Hand-over after the visit to a film and paper converter. They run the machines themselves in several halls, and their own fitters pay for and do every repair. Today two people lift the rolls by hand.

They want a pneumatic assist manipulator on a floor pillar. Air carries the weight, one operator guides it, and its tool grips a standing roll and lays it over by 90°.

- Roll: 160 mm across, 600 mm long, 50 kg, one weight per station. It must not be marked.
- Rating: 50 kg at 2,500 mm from the pillar's axis, for standing rolls at any height from a 150 mm pallet to a 1,350 mm deck.
- Laid rolls go into a cradle 2,000 mm out, with the roll's axis 1,200 mm up.
- Stations stand all round the pillar, the nearest at 1,000 mm. Operators often keep walking round the same way.
- A crane passes at 3,800 mm.
- Floor: eight M16 anchors on a 390 mm circle are already set. Floors fall by up to 5 mm in a metre.
- Supply: dry air at 6 bar. There is no electricity at the stations. The halls are dusty.
- Hand force: 60 N at most, to lift or to swing.
- Parked with the air on, it must stay put when the roll is nudged with 75 N.
- If the air fails or a hose bursts, neither roll nor arm may drop. A hanging roll must not be let go by mistake.
- Fitters must be able to lock off the air and see that the supply side is empty.
- Wear parts should be ones that any dealer stocks.

We expect 120 machines a year. To win the order, works cost has to stay under 12,000 euros.

**Design reasoning**

## What a 50 kg roll does to a long arm

The roll weighs 490 N. Gripped from the side, its centre sits 490 mm out from the tool's own swivel axis, so with everything stretched it hangs 2,985 mm from the pillar. That alone is 490 × 2.985 = 1.46 kNm. With the machine's own weight I estimate 3.5 kNm at the pillar, 1.6 kNm at the elbow and 0.3 kNm at the swivel. The worst floor anchor then sees 4 × 3,500 / (8 × 0.39) = 4.5 kN. I also allow for a 400 N shove into any end stop.

## A rigid arm that lifts from the pillar

A jib with a rope balancer would be cheapest, but the offset roll puts 490 × 0.49 = 240 Nm on the hook, and a rope cannot hold that. A vertical slide at the end of a level arm could, but its guides and cylinder would hang in the mass that the operator swings.

I choose a parallelogram: two 1,460 mm arms, 125 mm apart, which keep the elbow's axis upright. They move 31° each way, a lift of 2 × 1,460 × sin 31° = 1,504 mm. A 1,075 mm forearm turns 136° each way under their tips, because a single boom could not come in to the near stations. At either end of the lift the standing roll still reaches 1,460 × cos 31° − 40 + 1,075 + 490 = 2,776 mm.

The upper arm takes the bending. Its 80 × 60 × 6 mm tube in S355 sees 2.36 kNm / 30,200 mm³ = 78 MPa in bending. The pillar is a 180 × 8 mm tube. Its stress is only 20 MPa, but its bending lets the roll sink about 6 mm, and a 140 mm tube would more than double that.

## One cylinder, run at low pressure

A tail on the upper arm, 290 mm long, is pulled down by an upright cylinder behind the pillar. A tail twice as long would halve the force, but it would need 600 mm of stroke and stand 620 mm behind the axis.

The cylinder has a 200 mm bore and 300 mm stroke. With the roll it needs about 2.7 bar: 0.27 × 30,160 mm² × 0.29 m = 2.36 kNm. A 160 mm bore would need 4.3 bar. The locks come on when the supply falls to 3 bar, so with the smaller bore the arm would sink first. An overload valve at 3.2 bar limits the lift to 2.8 kNm, about 78 kg.

The cylinder's standard trunnion is 250 mm wide, and that sets the head's inside width of 284 mm. Two 10 mm side plates, a 25 mm floor, two hanging carriers and three tie bars make up the head.

## Three upright axes that swing freely and still park

Slew, elbow and swivel each turn on two taper roller bearings, set back to back.

| Axis | Moment | Force per bearing, over the distance between their middles | Spindle |
|---|---|---|---|
| Slew | 3.5 kNm | 43 kN over 82 mm | 80 mm, about 70 MPa |
| Elbow | 1.6 kNm | 24 kN over 66 mm | 55 mm, about 100 MPa |
| Swivel | 0.3 kNm | 4 kN over 78 mm | 40 mm, about 50 MPa |

The elbow's and swivel's spindles are 42CrMo4. The elbow's bending reverses as the forearm swings, so its upper shoulder has a rounded undercut.

For parking, a flat shoe on the slew drum would hold 1,870 N × 0.45 × 0.099 m = 83 Nm, which is 28 N at the stretched roll. Discs with calipers would cost more, and the cost aim speaks against them. Instead a compact cylinder pushes a wedge of lining into a V groove. With 17° flanks the friction counts 3.4 times, and the three brakes hold about 270, 150 and 66 Nm before seal friction.

## Laying the roll over without losing it

Roll and clamp need about 297 Nm at the wrist. A 100 mm cylinder gives 4,712 N on a lever of 0.1 m at either end of its swing, 471 Nm, or 420 after seal friction. An 80 mm bore would give 302 Nm before friction and stall.

The clamp's 160 × 40 mm cylinder pulls a crosshead, and four links spread the tails of two rubber-lined jaws. The pads reach round the roll and draw it against a fixed seat. The cylinder is far stronger than 50 kg asks, so a regulator turns the grip down.

## When the air goes

Each port of the clamp and turnover cylinders has a piloted check valve, so both hold when a tube fails. A spring-set lock grips the balance cylinder's rod, and a burst valve sits in its port. Release needs two buttons, one for each hand, and a signal that the weight is off the arm. All signals are air pressure, so a split tube gives none. Sensing the lift pressure would be the exception: if a tube did it and split, the weight would seem to be off. So a steel pipe, 52 mm long and shut in between the two valves, joins the sensing valve to the lift's blocking valve.

Air rises inside the pillar and through the slew spindle to a rotary union, so the head can turn for ever. Small tubes run inside the lower arm and the forearm and loop round the joints. The swivel is stopped after one whole turn, or its tubes would wind up.

## Steel from sheet and bar, for 120 a year

Cast arms and a cast head would need patterns, which 120 machines a year and the cost aim do not carry. So plates are laser-cut, tubes are sawn and saddled for their hubs, and hubs and spindles are turned. Welding moves things, so the bearing seats and pivot holes in welded parts are bored or reamed after it. The head's dowel holes are reamed through both pieces together, which makes each head a matched set. Cylinders, bearings, seals and valves are bought, most of them to standard sizes.

## Building and mending

The pillar goes on its anchors first. The slew unit is built and preloaded on the bench, bolted on, plumbed with four jack screws and grouted. Then come the side plates round the balance cylinder, the arms on their pins, the cabinet, the forearm with drop tube and brakes, and last the handle, the clamp and its turnover cylinder. Holes in the head's floor let a driver reach the slew unit's screws. Slew and elbow have grease nipples; the other rolling bearings are packed for life.

## Check against the brief

- 50 kg at 2,500 mm, standing roll: met, 2,776 mm at the worst height.
- Pallet to deck: met; the roll's foot travels from 61 to 1,565 mm.
- Cradle: met; the laid roll reaches at least 2,270 mm out and 1,377 mm up.
- All round, and in to 1,000 mm: met; slew is endless, and the swivel axis folds in to 988 mm with the arms level, or to 1,137 mm with the 128° stop, from where the tool turns the roll in.
- Crane: met, highest point 3,407 mm.
- Anchors: the eight holes fit the 390 mm circle; whether the anchors hold 4.5 kN each isn't shown. What are they rated for? Sloping floor: met; the jack screws have 4 mm, and 2 mm is needed.
- Air only: met, down to the signals. Dust: the rolling bearings are sealed or enclosed, life to be tested.
- Hand force: not shown. 60 N at the roll overcomes only 60 × 1.46 / 0.29 = 302 N of friction in the balance cylinder, whose maker must state it; then to be tested. Marks on the roll: to be tested.
- Parking: to be tested. With the air on I work out 90 N at the stretched roll, or 81 N after seal friction, and that rests on the lining's friction of 0.45. Below 0.42 it would miss the 75 N, and the slew brake would need a larger cylinder. On air trapped at 3 bar it is half that.
- Air failure, burst hose, false release: provided for; to be tested on every machine. The rod lock must hold 2.36 / 0.29 = 8.1 kN, which its order text doesn't state yet.
- Lock-off: met; a plain push-in valve would take no padlock, so the hand valve is a venting ball valve that locks shut. Seeing that the supply side is empty: met; the drain cock locks open and has a gauge. The balance, clamp and turnover cylinders are bled by hand; the brakes need a bleed valve, which isn't in the model yet.
- Dealers' parts: met for rolling bearings, shaft seals, the brake and turnover cylinders and the rubber pads, which are cut from stock 8 mm sheet and bent to the jaws as they are glued in; missed for the balance cylinder with its stop tube and lock, the clamp cylinder and the brake linings. Will the converter keep spares of these? Bushes, buffers and the rotary union are still to be checked with dealers.
- Works cost: not costed; the parts list must be priced before release. Stock tube, laser-cut plate, bought cylinders and the wedge brakes serve it.

Two weak spots remain. The brakes park the arm but slip under a real shove, which I accept, as the brief asks for 75 N. A roll of another weight needs the regulator reset: do the weights differ round one pillar? Then each needs its own regulator.

## Room for a hand

With the arm right up and the elbow folded to 150°, the handle would pass the head by only about 40 mm, less than the buffer can give, so it could crush a hand. A hand needs 100 mm with the buffer squeezed, and the elbow therefore stops at 136°. The buffer sits 70 mm from the axis: squeezed by 5 mm, it lets the forearm go 4° further, and the handle still passes the cabinet by about 200 mm. If a shove squeezes it by 10 mm, over 100 mm is left.

A standing roll comes nearer. With the arm right up, its top is 38 mm above the lower edge of the head's sides, and turned inward it reaches 490 + 80 = 570 mm from the swivel axis. The screws in the head's side are then about 600 mm from that axis with the buffer squeezed by 5 mm, which leaves 30 mm, and about 525 mm at 10 mm, so the roll strikes them. The elbow must stop at about 128° to leave 100 mm even then; the tool can still turn the roll in to 1,000 mm. The model does not have this earlier stop yet, and that holds up its release.

design.py (build123d, millimetres) builds the pieces and their assembly, and ends with product, the parts list, where each made piece names the folder of its shop programs. Its other words: bodies: what moves as one, the first standing still; joins: how the copies of a body hold; joints: a tree, each at 0 in the pose drawn; stops: copies that meet at the end of a range; loops: pins that close a linkage; followers: pushed along until they touch; cables: drawn only; order: each copy with the way it comes from, and how far; show: about six seconds of the product at work; stands: false if it is held, hung or bolted down; mounted: what a wall, door or bench holds; carries: the load of its use; yearly: how many are made in a year; spec: the ratings, loads, sizes and flows of such a product; drives: what moves each axis; tools: tool points with their payload; tolerances: datums, sizes and fits that matter, by piece. Part 1 of 5:

FILE: design.py
"""Pillar-mounted pneumatic assist manipulator, 50 kg at 2500 mm, with a turnover clamp for rolls."""

import math
from functools import cache
from types import SimpleNamespace as Sizes

from build123d import *


LIFT, BEND, SWIVEL = 12, -79, 67
LIFT_RANGE, BEND_RANGE, SWIVEL_RANGE, TURNOVER = 31, 136, 180, 90  # the elbow stops where the handle leaves a hand over 100 beside the cabinet, with the buffer squeezed

# Threads: pitch, tap drill, clearance hole. Screws in tapped holes go in with medium threadlocker
PITCH = {4: 0.7, 5: 0.8, 6: 1, 8: 1.25, 10: 1.5, 12: 1.75, 16: 2}
TAP_DRILL = {4: 3.3, 5: 4.2, 6: 5, 8: 6.8, 10: 8.5, 12: 10.2, 16: 14}
TAP_DEPTH = {6: 14, 8: 16, 10: 23, 12: 24}  # blind holes
CLEAR = {4: 4.5, 5: 5.5, 6: 6.6, 8: 9, 10: 11, 12: 13.5, 16: 17.5}
G18, G14, G38, G12, G34 = (Sizes(d=d, pitch=pitch) for d, pitch in ((9.73, 0.907), (13.16, 1.337), (16.66, 1.337), (20.96, 1.814), (26.44, 1.814)))  # ISO 228 pipe threads
SEAT, LIGHT, PILOT, RUN = 0.02, 0.01, -0.05, -0.03  # on a shaft: m5 under a cone at its shoulder, k5 under the one that its nut adjusts, f8 in a register, f7 in a bush
HOUSED, SNUG, PRESSED = -0.02, -0.01, -0.02  # in a hole: N7 round a taper bearing, K7 round a ball bearing, P7 round an m6 pin
DOWEL, GROMMET_HOLE = 12, 30
EDGE_BREAK = 0.3  # on the cut edges and hole mouths of plates over 300 long; shorter ones are tumbled, and the cabinet's sheet is brushed

# Column
BASE_D, BASE_T, BASE_BORE = 430, 20, 140
ANCHOR_CIRCLE, ANCHOR_HOLE, ANCHORS = 390, 18, 8  # for M16 floor anchors
JACK = Sizes(m=12, l=35, flats=18, head=7.5, nut=10.8, count=4, start=45)  # levelling screws: they plumb the slew axis before the plate is grouted
FOOT_D, FOOT_T, FOOT_CIRCLE, FOOT_WASHER_T = 345, 20, 290, 3
COLUMN_D, COLUMN_WALL, COLUMN_TOP = 180, 8, 1902
FLANGE_D, FLANGE_T, FLANGE_CIRCLE, REGISTER_D, REGISTER_DEPTH = 250, 20, 216, 170, 5
COLUMN_FOOT = BASE_T + FOOT_T
COLUMN_L = COLUMN_TOP - FLANGE_T - COLUMN_FOOT
BOLTS, BOLT_START, GUSSET_T = 6, 30, 10
FOOT_GUSSET, TOP_GUSSET, DROP_GUSSET = Sizes(w=60, h=285, t=GUSSET_T), Sizes(w=30, h=70, t=GUSSET_T), Sizes(w=18, h=55, t=6)
FLANGE_HOLE = 42
FILTER_Z, FILTER_ANGLE, FILTER_SCREWS, FILTER_OUT = 1050, -110, 72, 32
FILTER_PAD = Sizes(w=88, front=8, t=20, tap_depth=8)
AIR_ENTRY_Z, AIR_ENTRY_D = 975, 20

# Taper roller bearings and their lock nuts and seals. Old grease leaves the slew downward and the elbow under its drum; the swivel is packed for life, with its lip inward
SLEW_BEARING = Sizes(name="30216", d=80, od=140, t=28.25, b=26, c=22, angle=16, rollers=21, r=2, grams=1650)
ELBOW_BEARING = Sizes(name="32011", d=55, od=90, t=23, b=23, c=17.5, angle=15, rollers=24, r=1.5, grams=560)
SWIVEL_BEARING = Sizes(name="32008", d=40, od=68, t=19, b=19, c=14.5, angle=14, rollers=22, r=1, grams=270)
SLEW_NUT, ELBOW_NUT, SWIVEL_NUT = Sizes(d=80, pitch=2, od=105, t=15, grams=400), Sizes(d=55, pitch=2, od=75, t=11, grams=160), Sizes(d=40, pitch=1.5, od=58, t=9, grams=85)
SLEW_SEAL, ELBOW_SEAL, SWIVEL_SEAL = Sizes(d=90, od=110, t=12), Sizes(d=65, od=90, t=10), Sizes(d=45, od=68, t=10)


def seats(bearing, bore, shoulders, end, fit=HOUSED):
    """A housing's inside: a seat from each end, and a smaller bore between their shoulders."""
    return [(bearing.od + fit, shoulders[0]), (bore, shoulders[1]), (bearing.od + fit, end)]


def journal(bearing, fits, shoulders, end):
    """A spindle's seats for both cones, lower then upper; they meet in the relief."""
    return [(bearing.d + fits[0], sum(shoulders) / 2), (bearing.d + fits[1], end)]


RELIEF = Sizes(depth=0.5, ramp=2)  # between a spindle's seats; its ramps lead the pressed cone on
UNDERCUT = Sizes(r=1.6, depth=0.3, w=4, ramp=15)  # DIN 509 form E, for alternating load: the wheel runs out in it, and the cone's corner clears it
# Each brake drum has a V groove, as for a belt: degrees of each flank, width at the rim, depth, chamfer of its rims
VEE = Sizes(flank=17, mouth=20, depth=13, edge=0.5)

# Slew unit, heights from the column's top. A turned piece lists (diameter, up to z) outside and inside.
NECK_H, HOUSING_FLANGE_T, SLEW_SHOULDERS = 146, 24, (58, 112)
SLEW_DRUM_D, SLEW_DRUM_H, DRUM_CIRCLE = 198, 31, 158
HEAD_H, HEAD_FLANGE_D, HEAD_FLANGE_T, HEAD_CIRCLE, HEAD_SPIGOT, HEAD_PILOT = 233, 216, 20, 184, 90, 50
SPINDLE_ENDS, SPINDLE_BORE = (12, HEAD_H + 20), 25
SLEW_NUT_Z = SLEW_SHOULDERS[0] - SLEW_BEARING.t
SLEW_HOUSING = Sizes(start=-4, outside=[(REGISTER_D + PILOT, 0), (FLANGE_D, HOUSING_FLANGE_T), (COLUMN_D, NECK_H)],
                     inside=seats(SLEW_BEARING, 128, SLEW_SHOULDERS, NECK_H))
SLEW_DRUM = Sizes(start=-4, outside=[(SLEW_BEARING.od + HOUSED + PILOT, 0), (SLEW_DRUM_D, SLEW_DRUM_H)], inside=[(100, SLEW_DRUM_H - SLEW_SEAL.t), (SLEW_SEAL.od, SLEW_DRUM_H)],
                  vee=(SLEW_DRUM_D, SLEW_DRUM_H / 2))
SLEW_SPINDLE = Sizes(start=SPINDLE_ENDS[0], grooves=[(77, 27, 32)], inside=[], relief=(SLEW_BEARING.d, *SLEW_SHOULDERS),
                     outside=[(SLEW_NUT.d, 30), *journal(SLEW_BEARING, (LIGHT, SEAT), SLEW_SHOULDERS, SLEW_SHOULDERS[1] + SLEW_BEARING.t), (SLEW_SEAL.d, 190), (104, HEAD_H - HEAD_FLANGE_T),
                              (HEAD_SPIGOT + PILOT, HEAD_H - 6), (HEAD_PILOT + PILOT, SPINDLE_ENDS[1])])
TOP_FLANGE = Sizes(start=0, outside=[(FLANGE_D, FLANGE_T)], inside=[(FLANGE_HOLE, FLANGE_T - REGISTER_DEPTH), (REGISTER_D, FLANGE_T)])
HEAD_FLANGE = Sizes(start=0, outside=[(HEAD_FLANGE_D, HEAD_FLANGE_T)], inside=[(HEAD_SPIGOT, HEAD_FLANGE_T)], edge=0)

# Head, x from the slew axis and z from the underside of its floor
FLOOR_L, HEAD_INSIDE, FLOOR_T, SIDE_T = 220, 284, 25, 10
HEAD_W = HEAD_INSIDE + 2 * SIDE_T
SIDE_FOOT = -8  # leaves 1.5 hole diameters of plate under the floor's screws and dowels
SIDE_OUTLINE = [(110, SIDE_FOOT), (110, 500), (-110, 628), (-330, 628), (-425, 568), (-425, SIDE_FOOT)]
FLOOR_SCREWS_X, FLOOR_DOWELS_X = (-90, -30, 30, 90), (-60, 60)
PIVOT_X, PIVOT_Z, ARM_PITCH = -40, 473, 125
TRUNNION_X, TRUNNION_Z = -330, -480
YOKE = Sizes(l=262, w=250, h=50, pin=32, pin_l=32)  # ISO 15552 MT4 for a 200 bore: TM 250, TD 32, TL 32
CARRIER_W, CARRIER_T, CARRIER_TOP, CARRIER_WINDOW = 180, 15, 75, 56
CARRIER_SCREWS = [(TRUNNION_X + x, z) for x in (-62, 0, 62) for z in (26, 56)]
CARRIER_DOWELS = [(TRUNNION_X + x, 41) for x in (-38, 38)]
# Before coating, sides, floor, carriers and tie bars are screwed together, with a mandrel through each pair of pivot holes. The dowel holes are drilled and reamed through both pieces
# from pilots in the sides, and the pieces are match-marked; once they are parted, the holes in floor and carriers are eased from P7 to H7.
DOWEL_PILOT = 10
TRUNNION_PLATE = Sizes(w=170, h=146, t=25, screws=100, dowel=58, boss=54, reach=(HEAD_INSIDE - YOKE.w) / 2 - 0.5)  # the boss reaches through the carrier to the yoke
TIE_D, TIE_BARS = 25, [(-388, 548), (-78, 586), (-388, 105)]
DRIVER_HOLE, PIN_ACCESS = 16, 50  # ways for a straight driver and for the tail's pin
TUBE_WAY_D, CABINET_WAY, RECEIVER_WAY = 40, (-88, 198), (-140, 145)
UNION = Sizes(d=40, l=55, flange=84, t=6, circle=70, rotor=18, tail=28)  # on the head's floor
# A rigid pipe ties the union's rotor to the column: the hexagon of its socket floats in a plate on the top flange
STANDPIPE, PIPE_SOCKET = Sizes(l=250, bore=9, thread=10), Sizes(flats=17, l=34, thread=16)
TORQUE_PLATE = Sizes(l=80, w=40, t=4, screws=60, play=0.2)
# The receiver stands well back on the far side, clear of the folded handle; its drain pipe brings the cock and a gauge down behind the carrier to 1.8 m
RECEIVER = Sizes(d=160, h=420, x=-250, y=HEAD_W / 2 + 92, z=70, foot=6, inlet=345, outlet=75)
RECEIVER_FOOT, DRAIN_PIPE = Sizes(w=224, h=180, z=220, screws=(196, 140)), Sizes(l=400, bore=12, thread=10)

# Cabinet: a folded tray and lid; its frame has x to the right, y up and z out from the tray's back
SHEET_T, SHEET_R = 1.5, 1.5
CABINET, CABINET_AT, CABINET_STANDOFF = Sizes(w=354, h=322, depth=108), (-198, 293), 20
RIVET_NUT = Sizes(m=5, hole=7, head=10, t=1, l=13, thread=5.5, neck=5.6)  # the lid is screwed against its head
LID_PLAY = RIVET_NUT.t + 0.2  # a side, for two coats of powder and the folds' scatter
LID = Sizes(w=CABINET.w + 2 * (SHEET_T + LID_PLAY), h=CABINET.h + 2 * (SHEET_T + LID_PLAY), depth=24)
LID_Z, LID_SCREWS_Y, LID_SCREWS_Z = CABINET.depth + SHEET_T + SHEET_R, (-80, 25), CABINET.depth - 2 * RIVET_NUT.hole
CABINET_SCREWS = [(-148, -132), (148, -132), (-90, 135), (90, 135)]
CABINET_HOLE = (CABINET_WAY[0] - CABINET_AT[0], CABINET_WAY[1] - CABINET_AT[1])
GLAND_D, GLAND_Y, GLAND_Z, COUPLING_X, COUPLING_Z = 32, 128, 60, -28, 44
PANEL = Sizes(w=324, h=292, t=5)
# Valves on the panel: block, ports (x, y, tube) on its top, bonnet (y, diameter, height), large ports in its sides (way, place along the side)
REGULATOR = Sizes(w=50, h=84, t=36, ports=[(-13, -33, 6), (13, -33, 6)], bonnet=(12, 46, 54))
LOAD_VALVE = Sizes(w=24, h=76, t=28, ports=[(0, -26, 6), (0, -4, 6), (0, 26, 4)])
BRAKE_VALVE = Sizes(w=38, h=76, t=28, ports=[(9, -28, 6), (-9, -28, 6), (-9, -14, 6), (9, -14, 6), (-9, 0, 4), (9, 0, 6), (9, 14, 6), (-9, 28, 4)])
SHUTTLE = Sizes(w=50, h=22, t=22, ports=[(-17, 0, 6), (17, 0, 6), (0, 0, 6)])
RELAY = Sizes(w=70, h=90, t=54, ports=[(24, 34, 10), (-22, 36, 6)], bonnet=(0, 54, 20), sides=[(0, -14)])
BLOCKING_VALVE = Sizes(w=40, h=100, t=54, ports=[(10, -10, 4), (10, -26, 4)], sides=[(180, 34), (270, 0)], gauge=26, sensing=(0, -41.5))
CHARGE_VALVE = Sizes(w=34, h=50, t=22, ports=[(9, 18, 6), (-9, 18, 4), (-9, 5, 6)], bonnet=(-12, 24, 24))
SENSING_VALVE = Sizes(w=34, h=50, t=22, ports=[(9, 18, 4), (-9, 5, 4)], bonnet=(-12, 24, 24), sensing=(180, -16.5))
TIMER = Sizes(w=44, h=40, t=22, ports=[(-15, 13, 6), (15, 13, 6), (0, 13, 4)], bonnet=(-7, 24, 24))
DISTRIBUTOR = Sizes(w=136, h=22, t=26, ports=[(-58, 0, 10), (-41, 0, 6), (-26, 0, 6), (-11, 0, 6), (38, 0, 10), (57, 0, 8)])
VALVES = {"empty": (REGULATOR, -108, 84), "loaded": (REGULATOR, -24, 84), "load": (LOAD_VALVE, 44, 84), "brake": (BRAKE_VALVE, 104, 62), "shuttle": (SHUTTLE, -100, 0),
          "relay": (RELAY, -112, -76), "blocking": (BLOCKING_VALVE, COUPLING_X, -56), "charge": (CHARGE_VALVE, 46, -56), "sensing": (SENSING_VALVE, 46, -114),
          "timer": (TIMER, 122, -46), "distributor": (DISTRIBUTOR, 78, -8)}
LIFT_TUBE, SIDE_PORT_Z = 16, COUPLING_Z - SHEET_T - PANEL.t
VALVE_FOOT, PORT_H = Sizes(w=14, t=4, screw=4), 6
SENSING_PIPE = Sizes(d=6, bore=4, l=52, depth=8, z=12)  # steel, shut in between the blocking and the sensing valve: a split tube here would make the weight seem to be off

# Parallel arms
ARM_L, ARM = 1460, Sizes(w=60, h=80, wall=6, r=9)
HUB_D, COPE, PIN_D = 80, 15, 30
COLLAR_D, ROOT_COPE = 100, 32  # on the head's hubs, so that the tube's whole wall is welded where the moment is greatest
PIVOT_BEARING = Sizes(d=PIN_D, od=62, t=23.8, ring=42, balls=52, rows=16)  # 3206-2RS
# The spacer rings slide in through the plates once the arm is between them, so that it enters with 5 mm a side at the head and 3 at the elbow.
SPACER_D, SPACER_L, CAP_D, CAP_T, CHEEK_T = 38, 15, 45, 6, 12
HEAD_HUB_L, TIP_HUB_L, HUB_BORE = HEAD_W - 2 * SPACER_L, 84, 54
CHEEK_INSIDE = TIP_HUB_L + 2 * (SPACER_L - CHEEK_T)
# The eye lies above the arm's axis, which cancels the cylinder's swing: the balance errs by under 10 N over the lift.
TAIL = Sizes(l=PIVOT_X - TRUNNION_X, rise=10, t=15, root=56, end=36, nose=100)
TAIL_EYE = (-TAIL.l, TAIL.rise)
EYE = Sizes(d=35, od=80, w=28, ball=56, ball_w=43, reach=125, depth=56)  # ISO 8139
ARM_GLAND_X, ARM_EXIT_X = 310, 1190


def pivot_hub(length, *collar):
    return Sizes(start=0, outside=[*collar, (HUB_D, length)], inside=seats(PIVOT_BEARING, HUB_BORE, (PIVOT_BEARING.t, length - PIVOT_BEARING.t), length, SNUG))


def distance_tube(hub):
    """Between a hub's inner rings, so that the caps' screws don't load the balls."""
    length = hub - 2 * PIVOT_BEARING.t
    return Sizes(start=0, outside=[(SPACER_D, length)], inside=[(PIN_D + 1, length)], edge=0.5)


def tapped_bar(d, length):
    return Sizes(start=0, outside=[(d, length)], inside=[], tap=12)


HEAD_HUB, TIP_HUB = pivot_hub(HEAD_HUB_L, (HUB_D, (HEAD_HUB_L - ARM.w) / 2), (COLLAR_D, (HEAD_HUB_L + ARM.w) / 2)), pivot_hub(TIP_HUB_L)
HEAD_SLEEVE, TIP_SLEEVE = distance_tube(HEAD_HUB_L), distance_tube(TIP_HUB_L)
# Each pin's end stays this far under the plate's face, so that the caps clamp the stack.
PIN_SHORT = 0.5
HEAD_PIN, TIP_PIN, TAIL_PIN = (tapped_bar(d - 0.02, w - 2 * PIN_SHORT) for d, w in ((PIN_D, HEAD_W), (PIN_D, CHEEK_INSIDE + 2 * CHEEK_T), (EYE.d, ARM.w + 2 * TAIL.t)))
TIE_BAR = tapped_bar(TIE_D, HEAD_INSIDE)
PIN_CAP = Sizes(start=0, outside=[(CAP_D, CAP_T)], inside=[(CLEAR[12], CAP_T)])
SPACER = Sizes(start=0, outside=[(SPACER_D + RUN, SPACER_L)], inside=[(PIN_D, SPACER_L)], edge=0.6)
SLEEVE_COLLAR_T, SLEEVE_COLLAR_IN = 8, 6  # two collars keep each distance tube within 0.3 of the pin's way
SLEEVE_COLLAR = Sizes(start=0, outside=[(HUB_BORE - 0.6, SLEEVE_COLLAR_T)], inside=[(SPACER_D - 0.1, SLEEVE_COLLAR_T)], edge=0.8)
EYE_SPACER_T = (ARM.w - EYE.ball_w) / 2
EYE_SPACER = Sizes(start=0, outside=[(43, EYE_SPACER_T)], inside=[(EYE.d + 0.1, EYE_SPACER_T)], edge=0.4)

# Elbow, z from the upper pin
CHEEK = Sizes(r=47, front=62, foot=-245)
ELBOW_PLATE, ELBOW_SCREWS, ELBOW_PILOT = Sizes(w=126, t=25, r=10), (52, 46), 40
ELBOW_DOWEL = Sizes(x=33, l=30, depth=14, hole=17)  # carries the stop's and the brake's torque from the spindle to the plate
FOREARM_DROP = 400

# Forearm, z from the middle of its tube
FOREARM_L, FOREARM = 1075, Sizes(w=60, h=90, wall=4, r=8)
ELBOW_HUB_D, ELBOW_HUB_ENDS, ELBOW_SHOULDERS = 105, (-52, 71), (-7, 36)
SWIVEL_HUB_D, SWIVEL_HUB_ENDS, SWIVEL_SHOULDERS = 80, (-50, 80), (-19, 40)
ELBOW_DRUM_D, ELBOW_DRUM_Z, ELBOW_VEE_Z = 115, 75, 92  # the groove lies under the stop's peg, so that the brake clears the raised lower arm with the buffer squeezed
ELBOW_NECK_Z, ELBOW_NECK_R = ELBOW_SHOULDERS[1] + ELBOW_BEARING.t, 2.5  # the upper cone's shoulder, and the fillet under the drum
ELBOW_CAP, SWIVEL_CAP, CAP_OVERSIZE, CAP_WALL = Sizes(d=ELBOW_BEARING.od, t=10), Sizes(d=SWIVEL_BEARING.od, t=8), 0.35, 1.5  # ISO 6194 press allowance
ELBOW_TOP = FOREARM_DROP + CHEEK.foot - ELBOW_PLATE.t
ELBOW_NUT_Z, SWIVEL_NUT_Z = ELBOW_SHOULDERS[0] - ELBOW_BEARING.t, SWIVEL_SHOULDERS[1] + SWIVEL_BEARING.t
ELBOW_HUB = Sizes(start=ELBOW_HUB_ENDS[0], outside=[(ELBOW_HUB_D, ELBOW_HUB_ENDS[1])], inside=seats(ELBOW_BEARING, 81, ELBOW_SHOULDERS, ELBOW_HUB_ENDS[1]))
SWIVEL_HUB = Sizes(start=SWIVEL_HUB_ENDS[0], outside=[(SWIVEL_HUB_D, SWIVEL_HUB_ENDS[1])], inside=seats(SWIVEL_BEARING, 60, SWIVEL_SHOULDERS, SWIVEL_HUB_ENDS[1]))
ELBOW_SPINDLE = Sizes(start=-44, grooves=[(52, -32, -27)], inside=[], relief=(ELBOW_BEARING.d, *ELBOW_SHOULDERS), vee=(ELBOW_DRUM_D, ELBOW_VEE_Z),
                      undercut=(ELBOW_BEARING.d + SEAT, ELBOW_NECK_Z), roots=[(ELBOW_BEARING.d, ELBOW_NECK_Z, UNDERCUT.r), (ELBOW_SEAL.d, ELBOW_DRUM_Z, ELBOW_NECK_R)],
                      outside=[(ELBOW_NUT.d, -30), *journal(ELBOW_BEARING, (LIGHT, SEAT), ELBOW_SHOULDERS, ELBOW_NECK_Z), (ELBOW_SEAL.d, ELBOW_DRUM_Z),
                               (ELBOW_DRUM_D, ELBOW_TOP), (ELBOW_PILOT + PILOT, ELBOW_TOP + 10)])
# The elbow's peg meets a polyurethane buffer, r from the axis: the loaded forearm's 11 J at 0.5 m/s squeeze it 5 mm, with 4.3 kN or 300 Nm. A hand's 400 N at 1.5 m gives 9 kN, 280 MPa in the hardened peg.
PEG, STOP_LUG, BUFFER = Sizes(d=16, l=50, z=117, depth=27, hole=29), Sizes(inner=63, outer=82, t=15), Sizes(d=20, h=15, r=70, m=6, stud=8, hole=10)
FOREARM_ENTRY_X, FOREARM_EXIT_X, NIPPLE_DEPTH = 200, 895, 5.5

# Brakes: a double-acting ISO 21287 cylinder pushes a wedge of lining into the drum's groove, through a window in its bracket; x is the cylinder's face from the axis.
# The shoe floats on the rod, so that the window's milled flanks take the side load. The wedge multiplies the friction of 0.45 by 3.4, and stays seated until air pulls it out.
# That gives 270, 150 and 66 Nm: 105 N on the drop tube at full reach, 140 N across the forearm, 135 N on the roll.
BIG_BRAKE = Sizes(bore=63, stroke=25, side=75.5, l=74, spacing=56.5, plate=25, w=84)
SMALL_BRAKE = Sizes(bore=50, stroke=10, side=65.5, l=55, spacing=46.5, plate=20, w=76)
BRAKE_ROD, BRAKE_SCREW, BRAKE_THROUGH, PORT_IN = Sizes(d=16, out=8, thread=10, washer=2), 6, 6.8, 8.2
SHOE, SHOE_SLEEVE = Sizes(w=44, h=22, web=5.8, hole=14.2, recess=18), Sizes(d=10.2, od=13, l=6)
LINING = Sizes(back=6, wear=2, key=10)  # outside the drum's rim, clear of the groove's root, hole for the key
SHOE_GAP, SHOE_PLAY = 2, 0.1
WINDOW, SHOE_GUIDE = Sizes(w=SHOE.w + 2 * SHOE_PLAY, h=34, r=5.5), Sizes(w=15, h=25, l=22)  # the guides lengthen the elbow's window
SWIVEL_DRUM_D, SWIVEL_DRUM_H, SWIVEL_DRUM_Z = 84, 36, -104
SLEW_BRAKE = Sizes(size=BIG_BRAKE, drum=SLEW_DRUM_D / 2, x=FLOOR_L / 2 + BIG_BRAKE.plate, z=NECK_H + SLEW_DRUM_H / 2 - HEAD_H)
ELBOW_BRAKE = Sizes(size=BIG_BRAKE, drum=ELBOW_DRUM_D / 2, x=117, z=ELBOW_VEE_Z, top=38, corner=7)  # cut low and chamfered, to pass under the lower arm
SWIVEL_BRAKE = Sizes(size=SMALL_BRAKE, drum=SWIVEL_DRUM_D / 2, x=78, z=-83)
BRACKET_TOP, BRACKET_SCREWS_Y, BRACKET_RIB = 120, (-28, 28), Sizes(w=45, h=120, t=10)

# Swivel and drop tube, z from the middle of the forearm
SWIVEL_FLANGE_D, SWIVEL_FLANGE_Z, SWIVEL_CIRCLE, SWIVEL_PILOT, DROP_FLANGE_T = 115, -150, 92, 30, 15
# The swivel's stop keeps the tubes from winding up. A loose ring lags by as much as its tab and the buffer are wide, which leaves a whole turn.
# The buffer is a polyurethane sleeve on the bracket's peg: the loaded tool's 6.5 J at 50 degrees a second squeeze it 3 mm, with 4.4 kN.
STOP_RING = Sizes(d=48, od=84, t=12, tab=56, notch=34.5, lag=32, play=0.5)
RING_Z = SWIVEL_DRUM_Z - STOP_RING.play - STOP_RING.t
RING_PEG = Sizes(d=12, l=32, z=RING_Z + STOP_RING.t / 2, inner=33, outer=43.5, hole=25)  # inner, outer: radii of the two pegs' tips
RING_BUFFER = Sizes(d=26, bore=11.6, l=14)
SWIVEL_SPINDLE = Sizes(start=SWIVEL_FLANGE_Z - 6, grooves=[(37.7, 56, 60)], inside=[], relief=(SWIVEL_BEARING.d, *SWIVEL_SHOULDERS),
                       outside=[(SWIVEL_PILOT + PILOT, SWIVEL_FLANGE_Z), (SWIVEL_FLANGE_D, SWIVEL_FLANGE_Z + DROP_FLANGE_T), (60, RING_Z), (STOP_RING.d, SWIVEL_DRUM_Z),
                                (SWIVEL_SEAL.d, SWIVEL_SHOULDERS[0] - SWIVEL_BEARING.t), *journal(SWIVEL_BEARING, (SEAT, LIGHT), SWIVEL_SHOULDERS, 58), (SWIVEL_NUT.d, 71)])
SWIVEL_DRUM = Sizes(start=0, outside=[(SWIVEL_DRUM_D, SWIVEL_DRUM_H)], inside=[(SWIVEL_SEAL.d + 0.03, SWIVEL_DRUM_H)], vee=(SWIVEL_DRUM_D, SWIVEL_BRAKE.z - SWIVEL_DRUM_Z))
DOG = Sizes(m=8, l=10, d=5.5, tip=4)  # ISO 4028: the drum's set screw, whose dog stands in a hole of the spindle
DROP, DROP_TOP, DROP_FOOT = Sizes(w=60, h=60, wall=4, r=8), SWIVEL_FLANGE_Z - DROP_FLANGE_T, -1012
TOOL_FLANGE, TOOL_SCREWS, WRIST_PLATE_T = 105, 80, 12
VALVE_BOX, VALVE_BOX_Z = Sizes(w=78, h=152, depth=60), -298
# In the valve box, x across, y up and z out from the drop tube: the island with its two valves and the clamp's regulator, two logic elements, and the cover's posts
ISLAND = Sizes(w=56, h=64, base=16, t=32, y=-25, screw=4, screws=(36, -24), stations=(16, -2), pilots=42, outlets=(21, 11, 1, -9), port_z=24, inlet_x=20, take_off_x=-8, knob=(16, 44))
LOGIC, LOGIC_Y = Sizes(w=46, h=14, t=16, screws=36, pitch=8), (27, 47)
COVER_POST = Sizes(flats=8, l=60, stud=6, y=65)
SIDE_NOTCH, TOP_NOTCH, NOTCH_R = Sizes(w=90, h=42), Sizes(w=56, h=36), 6  # open to the rim, so that the cover lifts off over the tubes

# Handle
HANDLE = Sizes(d=32, wall=3, r=56, back=275, half=220, top=-684, foot=-1170)
HANDLE_PAD, STUB = Sizes(w=46, h=92, t=8, screws=66, sleeve=14), Sizes(d=25, wall=2.5, z=-756)
BUTTON_BOX, BOX_END_T, BOX_END_HOLE = Sizes(w=50, h=50, wall=3, r=6, l=200), 3, 18
BUTTON_D, BUTTONS_Y, TUBE_HOLE, SHEATH_D = 22, (-60, -20, 20, 60), 16, 14
# The buttons sit in a plate, which is piped outside the box and then screwed over its window.
BUTTON_PLATE, BUTTON_WINDOW = Sizes(l=196, w=38, t=3, screws=176), Sizes(l=152, w=30, r=6)
BUTTON_TAIL, SIGNAL_HOLE = Sizes(d=20, l=18, sockets=8), Sizes(d=10, x=-40)
SIGNAL = 4  # tube
STUB_BORE = STUB.d - 2 * STUB.wall
BOX_END_Y = BUTTON_BOX.l / 2 + BOX_END_T

# Tie-rod cylinders after ISO 15552; out: the rod's shoulder before the front face, drawn in
BALANCE = Sizes(bore=200, stroke=300, side=220, cap=45, l=530, ties=175, tie=16, rod=40, out=209, thread=36, pitch=2, stud=72, port=G34)  # with a 50 stop tube; its two cushioned ends stop the lift
TIPPER = Sizes(bore=100, stroke=200, side=112, cap=48, l=338, ties=89, tie=10, tap=16, rod=25, out=51, thread=20, pitch=1.5, stud=40, port=G12)
GRIPPER = Sizes(bore=160, stroke=40, side=180, cap=26, l=180, ties=142, tie=12, tap=18, rod=40, out=54, thread=16, pitch=2, stud=0, port=G38)  # it bottoms 10 past the grip, before the links can overload the jaws
BALANCE_TAIL, ROD_LOCK, TIPPER_COLLAR = BALANCE.cap + YOKE.h / 2, Sizes(d=140, h=100), Sizes(d=55, front=38, rear=4)
CLEVIS, REAR_CLEVIS, CLEVIS_PIN_D = Sizes(w=40, reach=80, gap=20.3, slot=40), Sizes(w=50, reach=41, gap=25, base=12), 20

# Wrist, x from the drop tube
WRIST_X, WRIST_Z, WRIST_PIN_D, CRANK = 8, -1101, 25, (-100, -99)
CRANK_T, FORK_GAP, FORK_T, FORK_R, CRANK_FOOT = 20, 24, 15, 25, -135
CRANK_RELIEF = Sizes(d=92, depth=0.5)  # thins the eye for the clevis
WRIST_PLATE_Z = DROP_FOOT - DROP_FLANGE_T - WRIST_PLATE_T
TIPPER_X = WRIST_X + CRANK[0]
TIPPER_PINS = REAR_CLEVIS.reach + TIPPER.l + TIPPER.out + TIPPER.stroke + TIPPER.thread / 2 + CLEVIS.reach
TIPPER_Z = WRIST_Z + CRANK[1] + TIPPER_PINS
LUG_ENDS, LUG_SCREWS_Z, LUG_SLEEVE_D = (-15, 72), (0, 28, 56), 16

# Clamp, x from the drop tube and z from the clamp's axis
CLAMP_Z, CLAMP_X, CLAMP_PLATE_T, ROD_HOLE = -1147, 42, 15, 46
CLAMP_FRONT = CLAMP_X + CLAMP_PLATE_T + GRIPPER.l
FRAME_X, FRAME_END, FRAME_GAP, JAW_T, JAW_H, JAW_DEPTH = CLAMP_FRONT + CLAMP_PLATE_T, 402, 74, 8, 70, 30
WORK_X, WORK_D, WORK_L, WORK_WALL, WORK_Z = 490, 160, 600, 5, 52
JAW_PIVOT, JAW_TAIL, JAW_PIN_D, JAW_BOSS_D, JAW_NECK_D = (372, 92), (285, 72), 20, 38, 32
PAD_T, BACK_T, PAD_ARC = 8, 6, (35, 115)  # the pads' tips slope at 55 degrees, well over the rubber's friction, and so draw the roll to its seat
BACK_H = JAW_H - 2 * JAW_T
LINK_L, LINK_R, LINK_PIN_D, LINK_Y, CLAMP_TRAVEL = 60, 15, 16, 22, 30
CROSSHEAD = Sizes(l=35, w=76, h=36)
LINK_ANGLE = math.degrees(math.acos((JAW_TAIL[1] - LINK_Y) / LINK_L))
CROSSHEAD_X = JAW_TAIL[0] + LINK_L * math.sin(math.radians(LINK_ANGLE))
SEAT_BAR = Sizes(t=15, w=60, screws=36)
SEAT_X = WORK_X - WORK_D / 2 - PAD_T
ROLL_VALVE, JAW_SENSOR = Sizes(l=34, w=18, h=16, x=374, screws=20), Sizes(l=30, w=12, h=14, z=80, boss=24, screw=5)  # under the frame, and on a tie rod of the clamp's cylinder
# Composite bushes: bore, outside, length, flange
TRUNNION_BUSH, WRIST_BUSH, JAW_BUSH = Sizes(d=YOKE.pin, od=36, l=30, flange=0), Sizes(d=25, od=28, l=11.5, flange=35), Sizes(d=20, od=23, l=16.5, flange=30)
LUG_BUSH, CLEVIS_BUSH, LINK_BUSH = Sizes(d=20, od=23, l=11.5, flange=30), Sizes(d=20, od=23, l=15, flange=0), Sizes(d=16, od=18, l=8, flange=0)
JAW_BOSS = Sizes(start=0, outside=[(JAW_NECK_D - 0.3, JAW_T), (JAW_BOSS_D, JAW_H - JAW_T), (JAW_NECK_D - 0.3, JAW_H)], inside=[(JAW_BUSH.od, JAW_H)], edge=0.5)
LINK_SLEEVE = Sizes(start=0, outside=[(24, CROSSHEAD.h + 1)], inside=[(LINK_PIN_D + 0.2, CROSSHEAD.h + 1)], edge=0.5)
CLIP_T, CLIP_SLOT, CLIP_GROOVE, PIN_HEAD_T = 1.2, 1.3, {20: 19, 25: 23.9}, 4  # DIN 471


def headed_pin(d, grip):
    return Sizes(start=-PIN_HEAD_T, outside=[(d + 8, 0), (d + RUN, grip + 5)], inside=[], grooves=[(CLIP_GROOVE[d], grip + 0.1, grip + 0.1 + CLIP_SLOT)], edge=0.8, d=d, grip=grip)


WRIST_PIN, JAW_PIN = headed_pin(WRIST_PIN_D, FORK_GAP + 2 * FORK_T), headed_pin(JAW_PIN_D, FRAME_GAP + 2 * JAW_T)
ROD_CLEVIS_PIN, REAR_CLEVIS_PIN = headed_pin(CLEVIS_PIN_D, CLEVIS.w), headed_pin(CLEVIS_PIN_D, REAR_CLEVIS.w)

# Push-in elbows: port thread, tube, body diameter, height of the tube's axis, reach
SMALL_ELBOW, PORT_ELBOW = Sizes(port=G18, tube=6, body=12, h=14, reach=20), Sizes(port=G38, tube=6, body=15, h=17, reach=24)
TIPPER_ELBOW = Sizes(port=G12, tube=6, body=17, h=18, reach=26)
MAIN_ELBOW, HOSE_ELBOW = Sizes(port=G38, tube=10, body=18, h=19, reach=28), Sizes(port=G34, tube=19, body=28, h=22, reach=50)
HAND_VALVE = Sizes(port=G38, tube=10, body=18, h=42, reach=90)
CHECK_HEAD, BURST_VALVE_L = Sizes(w=18, h=24, z=17, sockets=8), 26  # a check valve's pilot head, above the tube's axis
PORT_DEPTH, COUPLING_L, COUPLING_THREAD, GLAND_L = 12, 105, 22, 34

UP, DOWN = (Align.CENTER, Align.CENTER, Align.MIN), (Align.CENTER, Align.CENTER, Align.MAX)
X, Y, Z = Vector(1, 0, 0), Vector(0, 1, 0), Vector(0, 0, 1)


# Features that many pieces share

def polar(r, degrees):
    return r * math.cos(math.radians(degrees)), r * math.sin(math.radians(degrees))


def bolt_circle(d, count=BOLTS, start=BOLT_START):
    return [polar(d / 2, start + 360 * k / count) for k in range(count)]


def grid(w, h):
    return [(x, y) for x in (-w / 2, w / 2) for y in (-h / 2, h / 2)]


def on(point, out, toward=None):
    """A place on a face, with z pointing out of it."""
    return Location(Plane(origin=point, z_dir=out, x_dir=toward))


def holes(points, d):
    """Holes along z, right through."""
    with Locations(*points):
        Cylinder(d / 2, 600, mode=Mode.SUBTRACT)


def drill_depth(m, depth):
    return depth + 3 * PITCH[m]


def drilled(places, d, depth):
    """Blind holes that end in the drill's point."""
    point = d / 2 / math.tan(math.radians(59))
    with Locations(*places):
        Cylinder(d / 2, depth, align=DOWN, mode=Mode.SUBTRACT)
        with Locations((0, 0, -depth)):
            Cone(0, d / 2, point, align=DOWN, mode=Mode.SUBTRACT)


def sunk(places, d, depth):
    with Locations(*places):
        Cylinder(d / 2, depth, align=DOWN, mode=Mode.SUBTRACT)


def tapped(places, m, depth=None):
    """Blind tapped holes."""
    depth = depth or TAP_DEPTH[m]
    sunk(places, m, depth)
    drilled(places, TAP_DRILL[m], drill_depth(m, depth))


def flank(steps, start, edge, out):
    """The corners (r, z) of one side of a turned piece, with every proud corner chamfered; out is 1 outside, -1 in a bore."""
    radii = [d / 2 for d, _ in steps]
    ends = [start, *(z for _, z in steps)]
    points = []
    for k, r in enumerate(radii):
        for z, way, beside in ((ends[k], 1, k - 1), (ends[k + 1], -1, k + 1)):
            rise = out * (r - radii[beside]) if 0 <= beside < len(radii) else math.inf
            c = min(edge, rise / 4) if rise > 0.1 else 0
            points += [(r - out * c, z), (r, z + way * c)][::way] if c else [(r, z)]
    return points


def flanks(s):
    edge = getattr(s, "edge", 1)
    return flank(s.outside, s.start, edge, 1), flank(s.inside, s.start, edge, -1)


def vee_half(r):
    """Half the groove's width, r outside the drum's rim."""
    return VEE.mouth / 2 + r * math.tan(math.radians(VEE.flank))


def wedge(r0, r1):
    return [(r0, -vee_half(r0)), (r1, -vee_half(r1)), (r1, vee_half(r1)), (r0, vee_half(r0))]


def vee_rims():
    """The chamfers at the groove's mouth, drawn on past the drum."""
    foot, lip = vee_half(-VEE.edge), vee_half(-VEE.edge) + VEE.edge + 1
    return [(-VEE.edge, -foot), (1, -lip), (1, lip), (-VEE.edge, foot)]


def relief(d, z0, z1):
    """Its corners (r, z), with the ramps drawn on past the journal."""
    return [(d / 2 + way * RELIEF.depth, z) for way, z in ((1, z0 - RELIEF.ramp), (-1, z0 + RELIEF.ramp), (-1, z1 - RELIEF.ramp), (1, z1 + RELIEF.ramp))]


def undercut(d, z):
    """Its corners (r, z) under the shoulder at z, before its root is rounded; the ramp is drawn on past the journal."""
    run = UNDERCUT.depth / math.tan(math.radians(UNDERCUT.ramp))
    return [(d / 2 + way * UNDERCUT.depth, at) for way, at in ((1, z - UNDERCUT.w - run), (-1, z - UNDERCUT.w + run), (-1, z), (1, z))]


def turned(s):
    """Revolves a turned piece's section about z, with its grooves cut and its loaded roots rounded."""
    outer, inner = flanks(s)
    with BuildSketch(Plane.XZ) as section:
        Polygon(*outer, *(inner or [(0, outer[0][1]), (0, outer[-1][1])])[::-1], align=None)
        for d, z0, z1 in getattr(s, "grooves", []):
            with Locations((d / 2, z0)):
                Rectangle(20, z1 - z0, align=Align.MIN, mode=Mode.SUBTRACT)
        if hasattr(s, "relief"):
            Polygon(*relief(*s.relief)[::-1], align=None, mode=Mode.SUBTRACT)
        if hasattr(s, "undercut"):
            Polygon(*undercut(*s.undercut)[::-1], align=None, mode=Mode.SUBTRACT)
        for d, z, r in getattr(s, "roots", []):
            fillet(section.vertices().sort_by_distance((d / 2, z))[0], r)
        if hasattr(s, "vee"):
            with Locations((s.vee[0] / 2, s.vee[1])):
                Polygon(*wedge(-VEE.depth, 1), align=None, mode=Mode.SUBTRACT)
                Polygon(*vee_rims(), align=None, mode=Mode.SUBTRACT)
    revolve(section.sketch.faces(), axis=Axis.Z)


def tangent_hull(*circles):
    """The outline that a band takes round circles (x, y, r), listed anticlockwise."""
    touch = []
    for (x0, y0, r0), (x1, y1, r1) in zip(circles, circles[1:] + circles[:1]):
        normal = math.atan2(y1 - y0, x1 - x0) - math.acos((r0 - r1) / math.hypot(x1 - x0, y1 - y0))
        touch += [(x + r * math.cos(normal), y + r * math.sin(normal)) for x, y, r in ((x0, y0, r0), (x1, y1, r1))]
    with BuildSketch(mode=Mode.PRIVATE) as hull:
        Polygon(*dict.fromkeys(touch), align=None)
        for x, y, r in circles:
            if r:
                with Locations((x, y)):
                    Circle(r)
    return hull.sketch


def sector(centre, r0, r1, a0, a1):
    """Part of a ring, between two angles."""
    at = lambda r, a: Vector(centre) + Vector(polar(r, a))
    with BuildSketch(mode=Mode.PRIVATE) as ring:
        with BuildLine():
            for r in (r0, r1):
                ThreePointArc(at(r, a0), at(r, (a0 + a1) / 2), at(r, a1))
            for a in (a0, a1):
                Line(at(r0, a), at(r1, a))
        make_face()
    return ring.sketch


def beside(r, degrees, offset):
    """The point at radius r on a line that runs offset to the left of a radial one."""
    return polar(r, degrees + math.degrees(math.asin(offset / r)))


def box_tube(s, x0, x1):
    """A length of rectangular tube along x, s.w wide in y and s.h high in z."""
    with BuildSketch(Plane.YZ.offset(x0)) as section:
        RectangleRounded(s.w, s.h, s.r)
        RectangleRounded(s.w - 2 * s.wall, s.h - 2 * s.wall, s.r - s.wall, mode=Mode.SUBTRACT)
    extrude(section.sketch, amount=x1 - x0, dir=X)


def tray(s):
    """A pan folded from one sheet, open toward +z; its end walls reach out to close the corners."""
    bend = SHEET_R + SHEET_T
    Box(s.w - 2 * bend, s.h - 2 * bend, SHEET_T, align=UP)
    for turn, across, along, wing in ((0, s.w, s.h, 0), (180, s.w, s.h, 0), (90, s.h, s.w, SHEET_R - 0.3), (270, s.h, s.w, SHEET_R - 0.3)):
        side = Rot(0, 0, turn) * Pos(across / 2 - bend, 0, bend)
        add(side * Rot(90, 0, 0) * Pos(0, 0, bend - along / 2) * Solid.extrude(sector((0, 0), SHEET_R, bend, -90, 0).face(), Z * (along - 2 * bend)))
        with Locations(side * Pos(bend - SHEET_T / 2, 0, 0)):
            Box(SHEET_T, along - 2 * bend, s.depth - bend, align=UP)
            with Locations((0, 0, SHEET_T)):
                Box(SHEET_T, along - 2 * bend + 2 * wing, s.depth - bend - SHEET_T, align=UP)


# Column

JACKS = bolt_circle(ANCHOR_CIRCLE, JACK.count, JACK.start)


def make_base_plate():
    with BuildPart() as plate:
        Cylinder(BASE_D / 2, BASE_T, align=UP)
        holes([(0, 0)], BASE_BORE)
        holes(bolt_circle(ANCHOR_CIRCLE, ANCHORS, 180 / ANCHORS), ANCHOR_HOLE)
        holes(bolt_circle(FOOT_CIRCLE), 16)
        holes(JACKS, JACK.m)
    return plate.part


def make_foot_flange():
    with BuildPart() as flange:
        Cylinder(FOOT_D / 2, FOOT_T, align=UP)
        holes([(0, 0)], BASE_BORE)
        holes(bolt_circle(FOOT_CIRCLE), CLEAR[16])
    return flange.part


AIR_ENTRY = on((-COLUMN_D / 2, 0, AIR_ENTRY_Z - COLUMN_FOOT), -X)


def make_column_tube():
    with BuildPart() as tube:
        Cylinder(COLUMN_D / 2, COLUMN_L, align=UP)
        Cylinder(COLUMN_D / 2 - COLUMN_WALL, COLUMN_L, align=UP, mode=Mode.SUBTRACT)
        sunk([AIR_ENTRY], AIR_ENTRY_D, 2 * COLUMN_WALL)
    return tube.part


TORQUE_SCREWS = [(side * TORQUE_PLATE.screws / 2, 0) for side in (-1, 1)]


def make_top_flange():
    with BuildPart() as flange:
        turned(TOP_FLANGE)
        holes(bolt_circle(FLANGE_CIRCLE), 12)
        holes(TORQUE_SCREWS, 6)
    return flange.part


def make_torque_plate():
    with BuildPart() as plate:
        with BuildSketch():
            RectangleRounded(TORQUE_PLATE.l, TORQUE_PLATE.w, 6)
            RegularPolygon(PIPE_SOCKET.flats / 2 + TORQUE_PLATE.play, 6, major_radius=False, mode=Mode.SUBTRACT)
        extrude(amount=TORQUE_PLATE.t)
        holes(TORQUE_SCREWS, CLEAR[6])
    return plate.part


def gusset(s):
    """A web in the corner between a tube (x = 0) and its flange (y = 0), clipped to clear their seam."""
    clip = 0.8 * s.t
    with BuildPart() as web:
        with BuildSketch():
            Polygon((clip, 0), (s.w, 0), (s.w, s.t / 2), (s.t / 2, s.h), (0, s.h), (0, clip), align=None)
        extrude(amount=s.t)
    return web.part


def make_foot_gusset():
    return gusset(FOOT_GUSSET)


def make_top_gusset():
    return gusset(TOP_GUSSET)


FILTER_TAPS = [on((FILTER_PAD.front, y, FILTER_PAD.t / 2), X) for y in (-FILTER_SCREWS / 2, FILTER_SCREWS / 2)]


def make_filter_pad():
    with BuildPart() as pad:
        with BuildSketch():
            with Locations((FILTER_PAD.front, 0)):
                Rectangle(30, FILTER_PAD.w, align=(Align.MAX, Align.CENTER))
            with Locations((-COLUMN_D / 2, 0)):
                Circle(COLUMN_D / 2, mode=Mode.SUBTRACT)
        extrude(amount=FILTER_PAD.t)
        tapped(FILTER_TAPS, 6, FILTER_PAD.tap_depth)
    return pad.part


# Slew unit

DRUM_TAPS = [Pos(x, y, NECK_H) for x, y in bolt_circle(DRUM_CIRCLE)]
GREASE_WAY = Sizes(depth=30, thread=10)
SLEW_NIPPLE = on((0, COLUMN_D / 2, sum(SLEW_SHOULDERS) / 2), Y)


def make_slew_housing():
    with BuildPart() as housing:
        turned(SLEW_HOUSING)
        holes(bolt_circle(FLANGE_CIRCLE), CLEAR[12])
        tapped(DRUM_TAPS, 8)
        sunk([SLEW_NIPPLE], TAP_DRILL[6], GREASE_WAY.depth)
        sunk([SLEW_NIPPLE], 6, GREASE_WAY.thread)
    return housing.part


def make_slew_drum():
    with BuildPart() as drum:
        turned(SLEW_DRUM)
        holes(bolt_circle(DRUM_CIRCLE), CLEAR[8])
    return drum.part


def make_slew_spindle():
    with BuildPart() as spindle:
        turned(SLEW_SPINDLE)
        holes([(0, 0)], SPINDLE_BORE)  # the supply tube's way
    return spindle.part


DRIVER_WAYS = bolt_circle(FLANGE_CIRCLE) + bolt_circle(DRUM_CIRCLE)


def make_head_flange():
    with BuildPart() as flange:
        turned(HEAD_FLANGE)
        holes(bolt_circle(HEAD_CIRCLE, start=0), CLEAR[12])
        holes(DRIVER_WAYS, DRIVER_HOLE)
    return flange.part


# Head

FLOOR_TAPS = [on((x, side * HEAD_INSIDE / 2, FLOOR_T / 2), Y * side) for side in (-1, 1) for x in FLOOR_SCREWS_X] + [on((FLOOR_L / 2, y, FLOOR_T / 2), X) for y in BRACKET_SCREWS_Y]
FLOOR_DOWELS = [on((x, side * HEAD_INSIDE / 2, FLOOR_T / 2), Y * side) for side in (-1, 1) for x in FLOOR_DOWELS_X]
DOWEL_DEPTH = 16
UNION_SCREWS = bolt_circle(UNION.circle, 3)
UNION_TAPS = [Pos(x, y, FLOOR_T) for x, y in UNION_SCREWS]


def make_head_floor():
    with BuildPart() as floor:
        Box(FLOOR_L, HEAD_INSIDE, FLOOR_T, align=UP)
        holes([(0, 0)], HEAD_PILOT)
        holes(bolt_circle(HEAD_CIRCLE, start=0), 12)
        holes(DRIVER_WAYS, DRIVER_HOLE)
        tapped(FLOOR_TAPS, 12)
        tapped(UNION_TAPS, 6)
        drilled(FLOOR_DOWELS, DOWEL, DOWEL_DEPTH)
    return floor.part


PIVOTS = [(PIVOT_X, PIVOT_Z), (PIVOT_X, PIVOT_Z - ARM_PITCH)]
TAIL_END = tuple(Vector(PIVOTS[0]) + Vector(TAIL_EYE).rotate(Axis.Z, LIFT))[:2]
SIDE_SCREWS = [*((x, FLOOR_T / 2) for x in FLOOR_SCREWS_X), *CARRIER_SCREWS, *TIE_BARS]
SIDE_DOWELS = [*((x, FLOOR_T / 2) for x in FLOOR_DOWELS_X), *CARRIER_DOWELS]
CABINET_TAPS = [(CABINET_AT[0] + x, CABINET_AT[1] + y) for x, y in CABINET_SCREWS]
RECEIVER_SCREWS = [(RECEIVER.x + x, RECEIVER.z + RECEIVER_FOOT.z + z) for x, z in grid(*RECEIVER_FOOT.screws)]


def side_plate(way, taps, m):
    with BuildPart() as plate:
        with BuildSketch() as outline:
            Polygon(*SIDE_OUTLINE, align=None)
            fillet([v for v in outline.vertices() if v.Y > 0], 40)
        extrude(amount=SIDE_T)
        holes(PIVOTS, SPACER_D)
        holes(SIDE_SCREWS, CLEAR[12])
        holes(SIDE_DOWELS, DOWEL + PRESSED)
        holes([way], TUBE_WAY_D)
        holes([TAIL_END], PIN_ACCESS)
        holes(taps, m)
    return plate.part


def make_cabinet_side():
    return side_plate(CABINET_WAY, CABINET_TAPS, 8)


def make_receiver_side():
    return side_plate(RECEIVER_WAY, RECEIVER_SCREWS, 10)


TRUNNION_SCREWS = grid(TRUNNION_PLATE.screws, TRUNNION_PLATE.screws)
CARRIER_TAPS = TRUNNION_SCREWS + [(x - TRUNNION_X, z - TRUNNION_Z) for x, z in CARRIER_SCREWS]
CARRIER_REAMED = [(0, TRUNNION_PLATE.dowel)] + [(x - TRUNNION_X, z - TRUNNION_Z) for x, z in CARRIER_DOWELS]


def make_carrier():
    with BuildPart() as carrier:
        with BuildSketch(), Locations((0, -TRUNNION_PLATE.h / 2)):
            RectangleRounded(CARRIER_W, CARRIER_TOP - TRUNNION_Z + TRUNNION_PLATE.h / 2, 6, align=(Align.CENTER, Align.MIN))
        extrude(amount=CARRIER_T)
        holes([(0, 0)], CARRIER_WINDOW)
        holes(CARRIER_TAPS, 12)
        holes(CARRIER_REAMED, DOWEL)
    return carrier.part


def make_trunnion_plate():
    with BuildPart() as plate:
        with BuildSketch():
            RectangleRounded(TRUNNION_PLATE.w, TRUNNION_PLATE.h, 6)
        extrude(amount=TRUNNION_PLATE.t)
        Cylinder(TRUNNION_PLATE.boss / 2, TRUNNION_PLATE.reach, align=DOWN)
        holes([(0, 0)], TRUNNION_BUSH.od)
        holes(TRUNNION_SCREWS, CLEAR[12])
        holes([(0, TRUNNION_PLATE.dowel)], DOWEL + PRESSED)
    return plate.part


def end_tapped(s):
    with BuildPart() as bar:
        turned(s)
        tapped([on((0, 0, 0), -Z), Pos(0, 0, s.outside[-1][1])], s.tap)
    return bar.part


def plain_turned(s):
    with BuildPart() as piece:
        turned(s)
    return piece.part


def make_tie_bar():
    return end_tapped(TIE_BAR)


# Cabinet; a hole in a tray's wall is (side in degrees, place along the wall, height, diameter); a notch is (side, size)

CABINET_PORTS = [(0, GLAND_Y, GLAND_Z, GLAND_D + 0.5), (270, COUPLING_X, COUPLING_Z, G34.d + 0.56),
                 *((side, way * y, LID_SCREWS_Z, RIVET_NUT.hole) for side, way in ((0, 1), (180, -1)) for y in LID_SCREWS_Y)]

LID_PORTS = [(side, way * y, LID_Z - LID_SCREWS_Z, CLEAR[5]) for side, way in ((0, 1), (180, -1)) for y in LID_SCREWS_Y]
CABINET_BACK = [(*CABINET_HOLE, TUBE_WAY_D + 2), *((x, y, CLEAR[8]) for x, y in CABINET_SCREWS)]
COVER_NOTCHES = [(0, SIDE_NOTCH), (90, TOP_NOTCH)]
COVER_BACK = [(0, side * COVER_POST.y, CLEAR[5]) for side in (-1, 1)]


def pierced_tray(s, back, ports, notches=()):
    wall = lambda side, along, z: Plane(Rot(0, 0, side) * on(((s.h if side % 180 else s.w) / 2, along, z), X, Y))
    with BuildPart() as pan:
        tray(s)
        for x, y, d in back:
            holes([(x, y)], d)
        for side, along, z, d in ports:
            with BuildSketch(wall(side, along, z)):
                Circle(d / 2)
            extrude(amount=-SHEET_T, mode=Mode.SUBTRACT)
        for side, notch in notches:
            with BuildSketch(wall(side, 0, s.depth)):
                RectangleRounded(notch.w, 2 * notch.h, NOTCH_R)
            extrude(amount=-SHEET_T, mode=Mode.SUBTRACT)
    return pan.part


def make_cabinet():
    return pierced_tray(CABINET, CABINET_BACK, CABINET_PORTS)


def make_cabinet_lid():
    return pierced_tray(LID, [], LID_PORTS)


def valve_feet(s, x=0, y=0):
    return [(x + side * (s.w + VALVE_FOOT.w) / 2, y) for side in (-1, 1)]


PANEL_TAPS = [foot for valve in VALVES.values() for foot in valve_feet(*valve)]


def make_valve_panel():
    with BuildPart() as panel:
        with BuildSketch():
            RectangleRounded(PANEL.w, PANEL.h, 8)
        extrude(amount=PANEL.t)
        holes([CABINET_HOLE], TUBE_WAY_D)
        holes(CABINET_SCREWS, CLEAR[8])
        holes(PANEL_TAPS, VALVE_FOOT.screw)
    return panel.part


# Parallel arms

def arm_tube():
    box_tube(ARM, ROOT_COPE, ARM_L - COPE)
    for x, d in ((0, COLLAR_D), (ARM_L, HUB_D)):
        with Locations(on((x, 0, 0), Y)):
            Cylinder(d / 2, ARM.w, mode=Mode.SUBTRACT)


def make_upper_arm():
    with BuildPart() as tube:
        arm_tube()
        sunk([ARM_VENT], 5, 2 * ARM.wall)
    return tube.part


ARM_VENT = on((3 * HUB_D / 2, 0, -ARM.h / 2), -Z)
ARM_GLAND, ARM_EXIT = (on((x, 0, -ARM.h / 2), -Z) for x in (ARM_GLAND_X, ARM_EXIT_X))


def make_lower_arm():
    with BuildPart() as tube:
        arm_tube()
        sunk([ARM_GLAND], GLAND_D, 2 * ARM.wall)  # M32 x 1.5
        sunk([ARM_EXIT], GROMMET_HOLE, 2 * ARM.wall)
    return tube.part


def make_head_hub():
    return plain_turned(HEAD_HUB)


def make_tip_hub():
    return plain_turned(TIP_HUB)


def make_head_sleeve():
    return plain_turned(HEAD_SLEEVE)


def make_tip_sleeve():
    return plain_turned(TIP_SLEEVE)


def make_sleeve_collar():
    return plain_turned(SLEEVE_COLLAR)


def make_tail_plate():
    with BuildPart() as plate:
        extrude(tangent_hull((*TAIL_EYE, TAIL.end), (0, 0, TAIL.root)), amount=TAIL.t)
        extrude(tangent_hull((0, 0, TAIL.root), (TAIL.nose, 0, 22)), amount=TAIL.t)
        holes([(0, 0)], HUB_D + 0.4)
        holes([TAIL_EYE], EYE.d)
    return plate.part


def make_head_pin():
    return end_tapped(HEAD_PIN)


def make_tip_pin():
    return end_tapped(TIP_PIN)


def make_tail_pin():
    return end_tapped(TAIL_PIN)


def make_pin_cap():
    return plain_turned(PIN_CAP)


def make_spacer_ring():
    return plain_turned(SPACER)


def make_eye_spacer():
    return plain_turned(EYE_SPACER)


# Elbow and forearm

CHEEK_PINS = [(0, 0), (0, -ARM_PITCH)]


def make_cheek():
    with BuildPart() as cheek:
        extrude(tangent_hull((0, 0, CHEEK.r), (-CHEEK.r, CHEEK.foot, 0), (CHEEK.front, CHEEK.foot, 0), (CHEEK.front, -ARM_PITCH, 0)), amount=CHEEK_T)
        holes(CHEEK_PINS, SPACER_D)
    return cheek.part


def make_elbow_plate():
    with BuildPart() as plate:
        with BuildSketch(), Locations((CHEEK.front + 2, 0)):
            RectangleRounded(CHEEK.front + 2 + ELBOW_DRUM_D / 2, ELBOW_PLATE.w, ELBOW_PLATE.r, align=(Align.MAX, Align.CENTER))
        extrude(amount=ELBOW_PLATE.t)
        holes([(0, 0)], ELBOW_PILOT)
        holes(grid(*ELBOW_SCREWS), CLEAR[12])
        holes([(ELBOW_DOWEL.x, 0)], DOWEL)
    return plate.part


ELBOW_TAPS = [Pos(x, y, ELBOW_TOP) for x, y in grid(*ELBOW_SCREWS)]
ELBOW_DOWEL_HOLE = Pos(ELBOW_DOWEL.x, 0, ELBOW_TOP)
PEG_HOLE = on((-ELBOW_DRUM_D / 2, 0, PEG.z), -X)


def make_elbow_spindle():
    with BuildPart() as spindle:
        turned(ELBOW_SPINDLE)
        tapped(ELBOW_TAPS, 12)
        drilled([PEG_HOLE], PEG.d + PRESSED, PEG.hole)
        drilled([ELBOW_DOWEL_HOLE], DOWEL + PRESSED, ELBOW_DOWEL.hole)
    return spindle.part


FOREARM_ENTRY, FOREARM_EXIT = on((FOREARM_ENTRY_X, FOREARM.w / 2, 0), Y), Pos(FOREARM_EXIT_X, 0, FOREARM.h / 2)
FOREARM_COPES = (38, 22)
